We make components for robot grippers. Our customers pick small dry parts of sheet metal, glass and moulded plastic, and we need a small flat suction cup with a threaded fitting for their gripper plates.

1. Volume is 50,000 a year. We have nobody to re-clamp small pieces for a second operation, and the assembly bench cannot glue or cure.
2. It screws into an M5 x 0.8 port with 4 mm of full thread and a flat face at least 7.5 mm across. It must seal there without tape or sealant. Fitters use a 7 mm spanner and 0.5 N m.
3. It works at up to 90 kPa of vacuum, with a clear air passage of at least 1.2 mm.
4. At 90 kPa it must hold 3.9 N square to flat work and 3.4 N along it. At 60 kPa it must carry 145 g with a safety factor of two.
5. The smallest flat patches are 10 mm across with ribs around them. The robot places within 0.2 mm either way, and the cup must not touch the ribs.
6. It must also seal on 12 mm rods and on domes of 6 mm radius at 60 kPa.
7. It must take up 0.4 mm of height difference between parts.
8. Moulded parts may arrive at 120 °C. The cell is dry and free of oil.
9. The working face may stand at most 13 mm from the port's face. The whole may weigh at most 1 g, because the plates move fast.
10. Whatever wears on the work must be replaceable by hand while the mount stays in its port. In use it must withstand a straight pull of 6 N.
11. It must arrive as one unit, with nothing loose to drop into the cell.

## Design

**What the loads ask for**

1. **Sealing area.** 145 g weighs 1.42 N, so a factor of two asks for 2.84 N. At 60 kPa that needs 47 mm², a sealing circle of 7.8 mm. The 3.9 N at 90 kPa needs 43 mm², or 7.4 mm. The 60 kPa case sets the size.

2. **Lip diameter: 9 mm.** The contact edge is 8.3 mm across when relaxed. Pressed flat, the lip turns 16° about its root and spreads to about 9.2 mm. With 0.2 mm of placing error on each side it needs 9.6 mm of the 10 mm patch. I expect the seal to draw inward to about 7.3 mm under pull, which leaves 42 mm² x 0.06 MPa = 2.5 N. A 9.6 mm lip would recover the difference, but it would spread to about 9.8 mm and need 10.2 mm with the placing error. I keep 9 mm, which leaves the shortfall. The lip's wall must therefore be thickened before release, until the seal stays 7.8 mm across under load: 47.8 mm² gives 2.87 N at 60 kPa and, at 90 kPa with a friction of 0.8, 3.44 N along the work. By how much has to be worked out, and it may cost travel and wrap. The model doesn't have this change yet: its lip still has the 0.8 mm wall.

**Three pieces on one centre line**

3. **A separate cup on a metal fitting.** Rubber bonded to the fitting would make a simple unit, but each worn lip would then take the mount out of its port. The cup is therefore pushed on and pulled off by hand.

4. **A barb with a head.** A plain stem is easier to turn. Stretching a 2.0 mm socket over a 2.4 mm stem gives at most 2 x 0.82 MPa x 0.2 x 0.84 = 0.28 MPa of grip, where 0.82 MPa is the rubber's shear modulus at 50 Shore A and 0.84 is 1 - (2.0/5.0)² for a 5 mm neck. Even a 5.5 mm stem, which uses all the spare height, would have 39 mm² in contact. At a friction of 0.5 it holds 5.5 N, short of 6 N. Reaching 1 mm nearer the work as well, it would barely pass; a thicker one could hold more, but would keep the whole socket stretched further. So the 3.5 mm barb has a 2.4 mm stem and a 3.2 mm head, whose 0.4 mm shoulder catches under a matching step in the cup. The head's edge is rounded to 0.1 mm to spare the rubber.

5. **A flat washer at the port.** A parallel thread does not seal. An O-ring has no room: between the 5 mm thread and the 7 mm flats the face is only 1 mm wide, so a 1 mm cord would leave no groove wall. A 0.5 mm nylon washer fits and also sets the height.

**A lip that travels and wraps**

6. **Underside in two slopes.** From the contact edge to a knee 6.6 mm across, the underside rises at 12°; this band lies down on flat work. Inside the knee it rises at 30°. A single 12° slope would leave only 0.35 mm under the neck's edge, less than the 0.4 mm of travel. The bowl leaves 0.64 mm.

7. **Why 30°.** A ball of 6 mm radius has a surface slope of 30° at 3 mm from its axis. The bowl therefore meets it on a ring 6 mm across: 28 mm² x 0.06 MPa = 1.7 N. The cone outside has the same slope, so the wall is an even 0.8 mm. A nearly solid lip would draw in less and hold more on flat work, but it would neither travel nor wrap.

8. **Silicone, 50 to 55 Shore A.** It stands 120 °C work with margin, where nitrile and chloroprene are near or past their continuous limit. The hardness band may only go upward, because a softer lip draws in further.

**A stud that takes a spanner**

9. **Aluminium 6061-T6, black anodised.** 0.5 N m clamps an M5 thread with about 0.5 / (0.2 x 0.005) = 500 N. The weakest section under that load is the undercut, 3.9 mm outside and 1.4 mm inside, or 10.4 mm². That gives 48 MPa of tension and, with the full torque on it, about 90 MPa combined. The alloy yields near 275 MPa; unfilled nylon would fail. The fitting's 208 mm³ weigh 0.56 g, where brass would weigh 1.8 g.

10. **Side load.** 3.4 N at the lip, 7 mm below the hexagon, bends the hollow stem with 24 N mm. Its section modulus is 1.2 mm³, so the stress is 20 MPa.

11. **Undercut.** It is 0.8 mm wide at its floor. The threading pass ends 0.7 mm above the hexagon, so the insert runs out in air and clears the sealing face. The groove also holds the washer: its 4.7 mm bore is smaller than the 5 mm crests.

12. **Air path.** Air runs through the 2.8 mm throat and the 1.4 mm bore to a countersink in the stud. The barb ends 3.5 mm above the lip, clear of a dome's crown. There are no hoses, cables or drives; vacuum and valve belong to the gripper.

**Making 50,000 a year**

- **Fitting:** turned from 7 mm hexagon bar, so the spanner flats come with the stock. Stud, sealing face and bore are cut in one chucking. The parting blade forms the barb behind the hexagon, working toward the collet, so no cut bears on the thin stem. Tumbling and anodising follow.
- **Cup:** pressed in a hot two-part mould that parts at the lip's widest edge, so no flash lies on the contact edge. The socket stretches 30%, from 2.0 to 2.6 mm, to strip off the core. Frozen tumbling removes the flash.
- **Washer:** injection moulded in PA6 and gated on its rim, so both sealing faces stay clean.

No piece is bought in.

**Putting it together and changing a cup**

1. Wash the pieces and blow through the bore.
2. Press the washer down the thread, chamfer first, with a sleeve that lets it shift sideways. It drops into the undercut.
3. Turn the fitting over and wet the barb with alcohol.
4. Push the cup on until the head snaps under the step and the neck meets the hexagon.
5. Check the overall height of 14.5 mm and test for leaks on a smooth plate at 60 kPa.
6. In service, pull the worn cup off and push a new one on. The fitting stays in its port.

**Check against the brief**

1. *Volume and labour:* met; one chucking for the fitting, no glue.
2. *Port:* met in size. The stud enters 3.5 mm of the 4 mm, and the hexagon is 7 mm. Sealing at 0.5 N m is to be tested. Only 2.3 mm of the stud, about three turns, has full thread.
3. *Vacuum and air passage:* the passage is met, 1.4 mm at the narrowest. Tightness at 90 kPa is to be tested.
4. *Holding:* expected to miss. I estimate 3.4 N against 3.9 N at 90 kPa, where the seal draws in further, to about 6.9 mm, and 2.5 N at 60 kPa, a factor of 1.8 with 145 g. Along the work, 3.4 N x a friction of 0.8 gives 2.7 N against 3.4 N. The present lip can't be passed on these figures; pull and slide tests on first samples of the thicker one must show that it holds.
5. *10 mm patch:* to be tested. I expect 9.6 mm with spread and placing error.
6. *Curved work:* to be tested. I estimate 2.3 N on the rod, after about 2 N of push to seat it, and 1.7 N on the dome. With 145 g those are factors of 1.6 and 1.2; a factor of two allows only 115 g on rods (2.3 N / 2 = 1.15 N) and 85 g on domes. This stays open: the buyer has yet to say whether the 145 g applies to curved work too. If it does, the lip must be reshaped to seal on a wider ring there. The thicker lip may wrap less, so pull tests with it on both shapes must confirm these figures.
7. *Height difference:* to be tested. The lip is laid out for 0.5 mm, a turn of 16° about its root; the thicker one must still take up 0.4 mm.
8. *120 °C:* met by the silicone, which stands about 200 °C in continuous use; the washer does not touch the work.
9. *Height and mass:* met, 11 mm and about 0.75 g.
10. *Replacement and pull:* to be tested. The cup comes off with the fitting still in its port, but the force that fingers need is not yet known. I estimate that the cup stays on to about 9.5 N at the worst tolerances; the 6 N pull is to be tested.
11. *One unit:* met; the washer is captive and the cup is snapped on.

design.py (build123d, millimetres) builds the pieces and their assembly, and ends with product, the parts list, where each made piece names the folder of its shop programs. Its other words: bodies: what moves as one, the first standing still; joins: how the copies of a body hold; order: each copy with the way it comes from, and how far; show: about six seconds of the product at work; stands: false if it is held, hung or bolted down; mounted: what a wall, door or bench holds; part_of: the larger machine; limbs: a latch, tab or flap that bends as part of its piece; carries: the load of its use; yearly: how many are made in a year; spec: the ratings, loads, sizes and flows of such a product; tools: tool points with their payload; tolerances: datums, sizes and fits that matter, by piece.

FILE: design.py

from math import asin, ceil, copysign, cos, degrees, hypot, radians, sin, tan

from build123d import *


# Stud: ISO 261 M5 x 0.8, right-handed, for a tapped M5 vacuum port
THREAD_D = 5.0
PITCH = 0.8
THREAD_ANGLE = 60
ROOT_D = 4.0
ROOT_FLAT = 0.15
STUD_L = 4.0
STUD_CHAMFER = 0.55  # to just under the root
GROOVE_END = 0.7  # above the hexagon: a stock threading insert stays 0.1 off the sealing face
UNDERCUT_D = 3.9  # under the root, so that the insert ends in air and the stud goes fully home
UNDERCUT_W = 0.8  # one pitch at its floor; its upper side slopes like a flank of the thread

# Hexagon: ISO 272, for a 7 mm spanner
HEX_AF = 7.0
HEX_H = 3.5
HEX_CHAMFER_ANGLE = 20  # lower corners only
FITTING_TURN = 150

# Air bore
BORE_D = 1.4
SINK_D = 1.9

# Barb
BARB_L = 3.5
STEM_D = 2.4
HEAD_D = 3.2
HEAD_L = 1.3
HEAD_LAND = 0.3
HEAD_EDGE_R = 0.1  # spares the rubber
TIP_D = 2.2
BARB_BAND = 0.05  # plus or minus, on stem and head

WASHER_D = 7.0
WASHER_BORE = 4.7
WASHER_BAND = 0.05  # plus or minus, on the bore
WASHER_T = 0.5
WASHER_LEAD_IN = 0.3  # underneath, wider than the crests; the land that it leaves dips into the groove
WASHER_TURN = 90

CUP_H = 7.0
NECK_D = 5.0  # as moulded; on the barb it swells to 5.2
NECK_EDGE_R = 0.25
LIP_D = 9.0
CONE_SLOPE = 30  # the rim stands square to the cone
RIM_H = 0.4
CONTACT_R = 0.2

# Cup inside, as moulded: the barb stretches the socket by 20% and the throat by 14%
FUNNEL_SLOPE = CONE_SLOPE  # a bowl with an even wall of 0.8; the root stands 0.64 clear of flat work
KNEE_D = 6.6  # where the wall begins to thin, so far out that it rises with the rim
KNEE_R = 1.0
UNDER_SLOPE = 12  # from knee to rim: the band that lies down on flat work
THROAT_D = 2.8  # runs up to the shoulder that the barb's head catches under
THROAT_R = 0.5
SOCKET_D = 2.0
LEAD_IN = 0.3

# The lip bends about its root, under the neck's edge
LIP_ROOT_Z = 1.1  # the middle of the wall there
LIP_DROOP = 20  # degrees downward, under full load and on the flanks of curved work
SECTOR = 45  # the lip is one closed ring; its bending is given in eight sectors

LIP_TRAVEL = 0.5
VACUUM_BAR = 0.9
CLEAR_BORE = 1.2  # the least air passage
HOLDING_N = 3.9  # square to the work, at full vacuum
SHEAR_N = 3.4  # along the work
PULL_OFF_N = 6  # proof pull of the cup on its barb, 1.5 times the holding force
PAYLOAD_KG = 0.145

STEM_L = BARB_L - HEAD_L
STUD_TOP = HEX_H + STUD_L
HEX_CORNER_R = HEX_AF / 2 / cos(radians(30))
FLANK = tan(radians(THREAD_ANGLE / 2))
CONE_TOP = RIM_H + (LIP_D - NECK_D) / 2 * tan(radians(CONE_SLOPE))
CONTACT_D = LIP_D - 2 * (CONTACT_R + (RIM_H - CONTACT_R) * sin(radians(CONE_SLOPE))) / cos(radians(CONE_SLOPE))
LIP_ARM = hypot((CONTACT_D - NECK_D) / 2, LIP_ROOT_Z)
LIP_LIFT = round(degrees(asin(LIP_ROOT_Z / LIP_ARM) - asin((LIP_ROOT_Z - LIP_TRAVEL) / LIP_ARM)))  # seated on flat work
SEAT_Z = CUP_H + HEX_H
HEIGHT = CUP_H + STUD_TOP


def corner(section, r, z):
    """The corner of a round piece's section at radius r and height z."""
    return section.vertices().sort_by_distance((r, z, 0))[0]


def groove_turn():
    """One turn of the thread's groove, rising from z = 0 on +x."""
    outer = THREAD_D / 2 + PITCH / 20  # breaks through the crest
    mouth = ROOT_FLAT + 2 * (outer - ROOT_D / 2) * FLANK
    with BuildPart() as groove:
        with BuildLine() as path:
            Helix(PITCH, PITCH, ROOT_D / 2)
        with BuildSketch(Plane.XZ):
            Polygon((ROOT_D / 2, -ROOT_FLAT / 2), (outer, -mouth / 2), (outer, mouth / 2), (ROOT_D / 2, ROOT_FLAT / 2), align=None)
        sweep(path=path.line, is_frenet=True)
    return groove.part


def make_fitting():
    """Stud, hexagon and barb in one, bored through. The hexagon's underside is z = 0."""
    corner_rise = (HEX_CORNER_R - HEX_AF / 2) * tan(radians(HEX_CHAMFER_ANGLE))
    undercut_top = HEX_H + UNDERCUT_W
    groove = groove_turn()
    with BuildPart() as fitting:
        # Turned outline
        with BuildSketch(Plane.XZ) as section:
            Polygon((0, -BARB_L), (TIP_D / 2, -BARB_L), (HEAD_D / 2, -STEM_L - HEAD_LAND), (HEAD_D / 2, -STEM_L),
                    (STEM_D / 2, -STEM_L), (STEM_D / 2, 0),
                    (HEX_AF / 2, 0), (HEX_CORNER_R, corner_rise), (HEX_CORNER_R, HEX_H),
                    (UNDERCUT_D / 2, HEX_H), (UNDERCUT_D / 2, undercut_top),
                    (THREAD_D / 2, undercut_top + (THREAD_D - UNDERCUT_D) / 2 * FLANK),
                    (THREAD_D / 2, STUD_TOP - STUD_CHAMFER), (THREAD_D / 2 - STUD_CHAMFER, STUD_TOP), (0, STUD_TOP),
                    align=None)
            fillet(corner(section, HEAD_D / 2, -STEM_L), HEAD_EDGE_R)
        revolve(axis=Axis.Z)
        # Spanner flats
        with BuildSketch(Plane.XY.offset(-BARB_L)):
            RegularPolygon(HEX_AF / 2, 6, major_radius=False)
        extrude(amount=BARB_L + STUD_TOP, mode=Mode.INTERSECT)
        # Air bore, countersunk in the stud
        with Locations((0, 0, STUD_TOP)):
            CounterSinkHole(BORE_D / 2, SINK_D / 2, counter_sink_angle=90)
        # Thread
        for k in range(ceil(STUD_L / PITCH)):
            with Locations((0, 0, HEX_H + GROOVE_END + k * PITCH)):
                add(groove, mode=Mode.SUBTRACT)
    return fitting.part


def make_sealing_washer():
    """Flat ring between the hexagon and the port's face."""
    with BuildPart() as washer:
        with BuildSketch():
            Circle(WASHER_D / 2)
            Circle(WASHER_BORE / 2, mode=Mode.SUBTRACT)
        extrude(amount=WASHER_T)
        chamfer(washer.faces().sort_by(Axis.Z)[0].inner_wires()[0].edges(), WASHER_LEAD_IN)
    return washer.part


def make_suction_cup():
    """Neck, cone and lip in one. The lip's rounded contact edge lies on z = 0."""
    lean, slope = radians(CONE_SLOPE), radians(UNDER_SLOPE)
    contact = CONTACT_D / 2
    rim_foot = (contact + CONTACT_R * cos(lean), CONTACT_R * (1 - sin(lean)))
    under_foot = (contact - CONTACT_R * sin(slope), CONTACT_R * (1 - cos(slope)))
    knee = (KNEE_D / 2, under_foot[1] + (under_foot[0] - KNEE_D / 2) * tan(slope))
    throat = (THROAT_D / 2, knee[1] + (KNEE_D - THROAT_D) / 2 * tan(radians(FUNNEL_SLOPE)))
    shoulder = CUP_H - STEM_L
    with BuildPart() as cup:
        with BuildSketch(Plane.XZ) as section:
            with BuildLine():
                Polyline(rim_foot, (LIP_D / 2, RIM_H), (NECK_D / 2, CONE_TOP), (NECK_D / 2, CUP_H),
                         (SOCKET_D / 2 + LEAD_IN, CUP_H), (SOCKET_D / 2, CUP_H - LEAD_IN), (SOCKET_D / 2, shoulder),
                         (THROAT_D / 2, shoulder), throat, knee, under_foot)
                ThreePointArc(under_foot, (contact, 0), rim_foot)
            make_face()
            fillet(corner(section, NECK_D / 2, CUP_H), NECK_EDGE_R)
            fillet(corner(section, *throat), THROAT_R)
            fillet(corner(section, *knee), KNEE_R)
        revolve(axis=Axis.Z)
    return cup.part


def lip_sector(angle):
    """The part of the lip that faces this way, and the root that it bends about."""
    x, y = cos(radians(angle)), sin(radians(angle))
    half = round(NECK_D / 2 * sin(radians(SECTOR)), 2)
    root = [round(NECK_D / 2 * c, 2) for c in (x, y)]
    (x0, x1), (y0, y1) = (sorted((c, copysign(LIP_D, c))) if c else (-half, half) for c in root)
    return {"name": f"lip {angle}", "of": "Suction cup-1", "box": [[x0, y0, -RIM_H], [x1, y1, CONE_TOP]],
            "at": [*root, LIP_ROOT_Z], "axis": [y, -x, 0], "range": [-LIP_DROOP, LIP_LIFT]}


def lip_pose(along_x, along_y, seconds):
    return {"move": {f"lip {angle}": round(along_x + (along_y - along_x) * sin(radians(angle)) ** 2)
                     for angle in range(0, 360, SECTOR)}, "seconds": seconds}


if __name__ == "__main__":
    assembly = Compound(children=[
        Location((0, 0, CUP_H), (0, 0, FITTING_TURN)) * make_fitting(),  # Fitting-1
        Location((0, 0, SEAT_Z), (0, 0, WASHER_TURN)) * make_sealing_washer(),  # Sealing washer-1
        Location((0, 0, 0)) * make_suction_cup(),  # Suction cup-1
    ])

product = {
    "name": "U8 flat suction cup with M5 fitting",
    "yearly": 50000,
    "part_of": "robot's vacuum gripper",
    "stands": False,
    "mounted": ["Fitting-1"],
    "pieces": {
        "Fitting": {"folder": "fitting", "material": "aluminium 6061-T6", "finish": "black anodised",
                    "threads": [{"male": True, "d": THREAD_D, "pitch": PITCH,
                                 "from": [0, 0, STUD_TOP], "to": [0, 0, HEX_H + UNDERCUT_W]}]},
        "Sealing washer": {"folder": "sealing_washer", "material": "PA6", "finish": "#f6f6f6 plastic"},
        "Suction cup": {"folder": "suction_cup", "material": "silicone", "finish": "#e8323a rubber"},  # 50 Shore A, +5/-0
    },
    # The neck is stretched over the barb and stays fast on the fitting
    "bodies": {"fitting": ["Fitting-1", "Sealing washer-1", "Suction cup-1"]},
    "joins": [["Suction cup-1", "Fitting-1", "snap"]],
    # Nothing is driven, and there are no electrics. The stud is fixed in the tool's port, which is not drawn.
    # Only the lip moves: the work and the vacuum bend it, and it springs back when vented.
    "limbs": [lip_sector(angle) for angle in range(0, 360, SECTOR)],
    "order": [{"put": ["Fitting-1"]},
              # A sleeve presses the washer on, lead-in first. Its thin land shifts into the groove on one side as it
              # passes the crest on the other, stretches by under 3%, and springs back in the undercut.
              {"put": ["Sealing washer-1"], "from": [0, 0, 1], "travel": STUD_L + 1},
              {"put": ["Suction cup-1"], "from": [0, 0, -1], "travel": BARB_L + 1}],
    "show": [lip_pose(LIP_LIFT, LIP_LIFT, 1.2), lip_pose(-LIP_DROOP / 2, -LIP_DROOP / 2, 1.2), lip_pose(0, 0, 0.6),
             lip_pose(0, LIP_LIFT, 1.2), lip_pose(-LIP_DROOP / 2, 0, 1.2), lip_pose(0, 0, 0.6)],
    "tools": [{"on": "Suction cup-1", "at": [0, 0, 0], "payload_kg": PAYLOAD_KG}],
    "carries": [{"on": ["Suction cup-1"], "newtons": HOLDING_N}],
    "tolerances": {
        "Fitting": {
            "general": "ISO 2768-mK",
            "datums": [[(THREAD_D + HEX_AF) / 4, 0, HEX_H]],  # the sealing face
            "features": [{"at": [STEM_D / 2, 0, -STEM_L / 2], "size": [-BARB_BAND, BARB_BAND], "ra": 1.6},
                         {"at": [HEAD_D / 2, 0, -STEM_L - (HEAD_EDGE_R + HEAD_LAND) / 2], "size": [-BARB_BAND, BARB_BAND]}]},
        "Sealing washer": {
            "datums": [[(THREAD_D + WASHER_D) / 4, 0, 0]],  # the face on the hexagon
            "features": [{"at": [WASHER_BORE / 2, 0, (WASHER_LEAD_IN + WASHER_T) / 2], "size": [-WASHER_BAND, WASHER_BAND]}]},
    },
    "spec": {
        "size": [LIP_D, LIP_D, HEIGHT],
        "grams": 0.75,
        "mates": [["Fitting-1", "M5"]],
        "loads": [{"on": "Suction cup-1", "newtons": PULL_OFF_N, "way": [0, 0, -1]},
                  {"on": "Suction cup-1", "newtons": SHEAR_N, "way": [1, 0, 0]}],
        "flows": [{"of": "air", "bar": -VACUUM_BAR, "in": [0, 0, CONE_TOP], "out": [0, 0, HEIGHT - SINK_D / 2],
                   "bore": CLEAR_BORE}],
    },
}
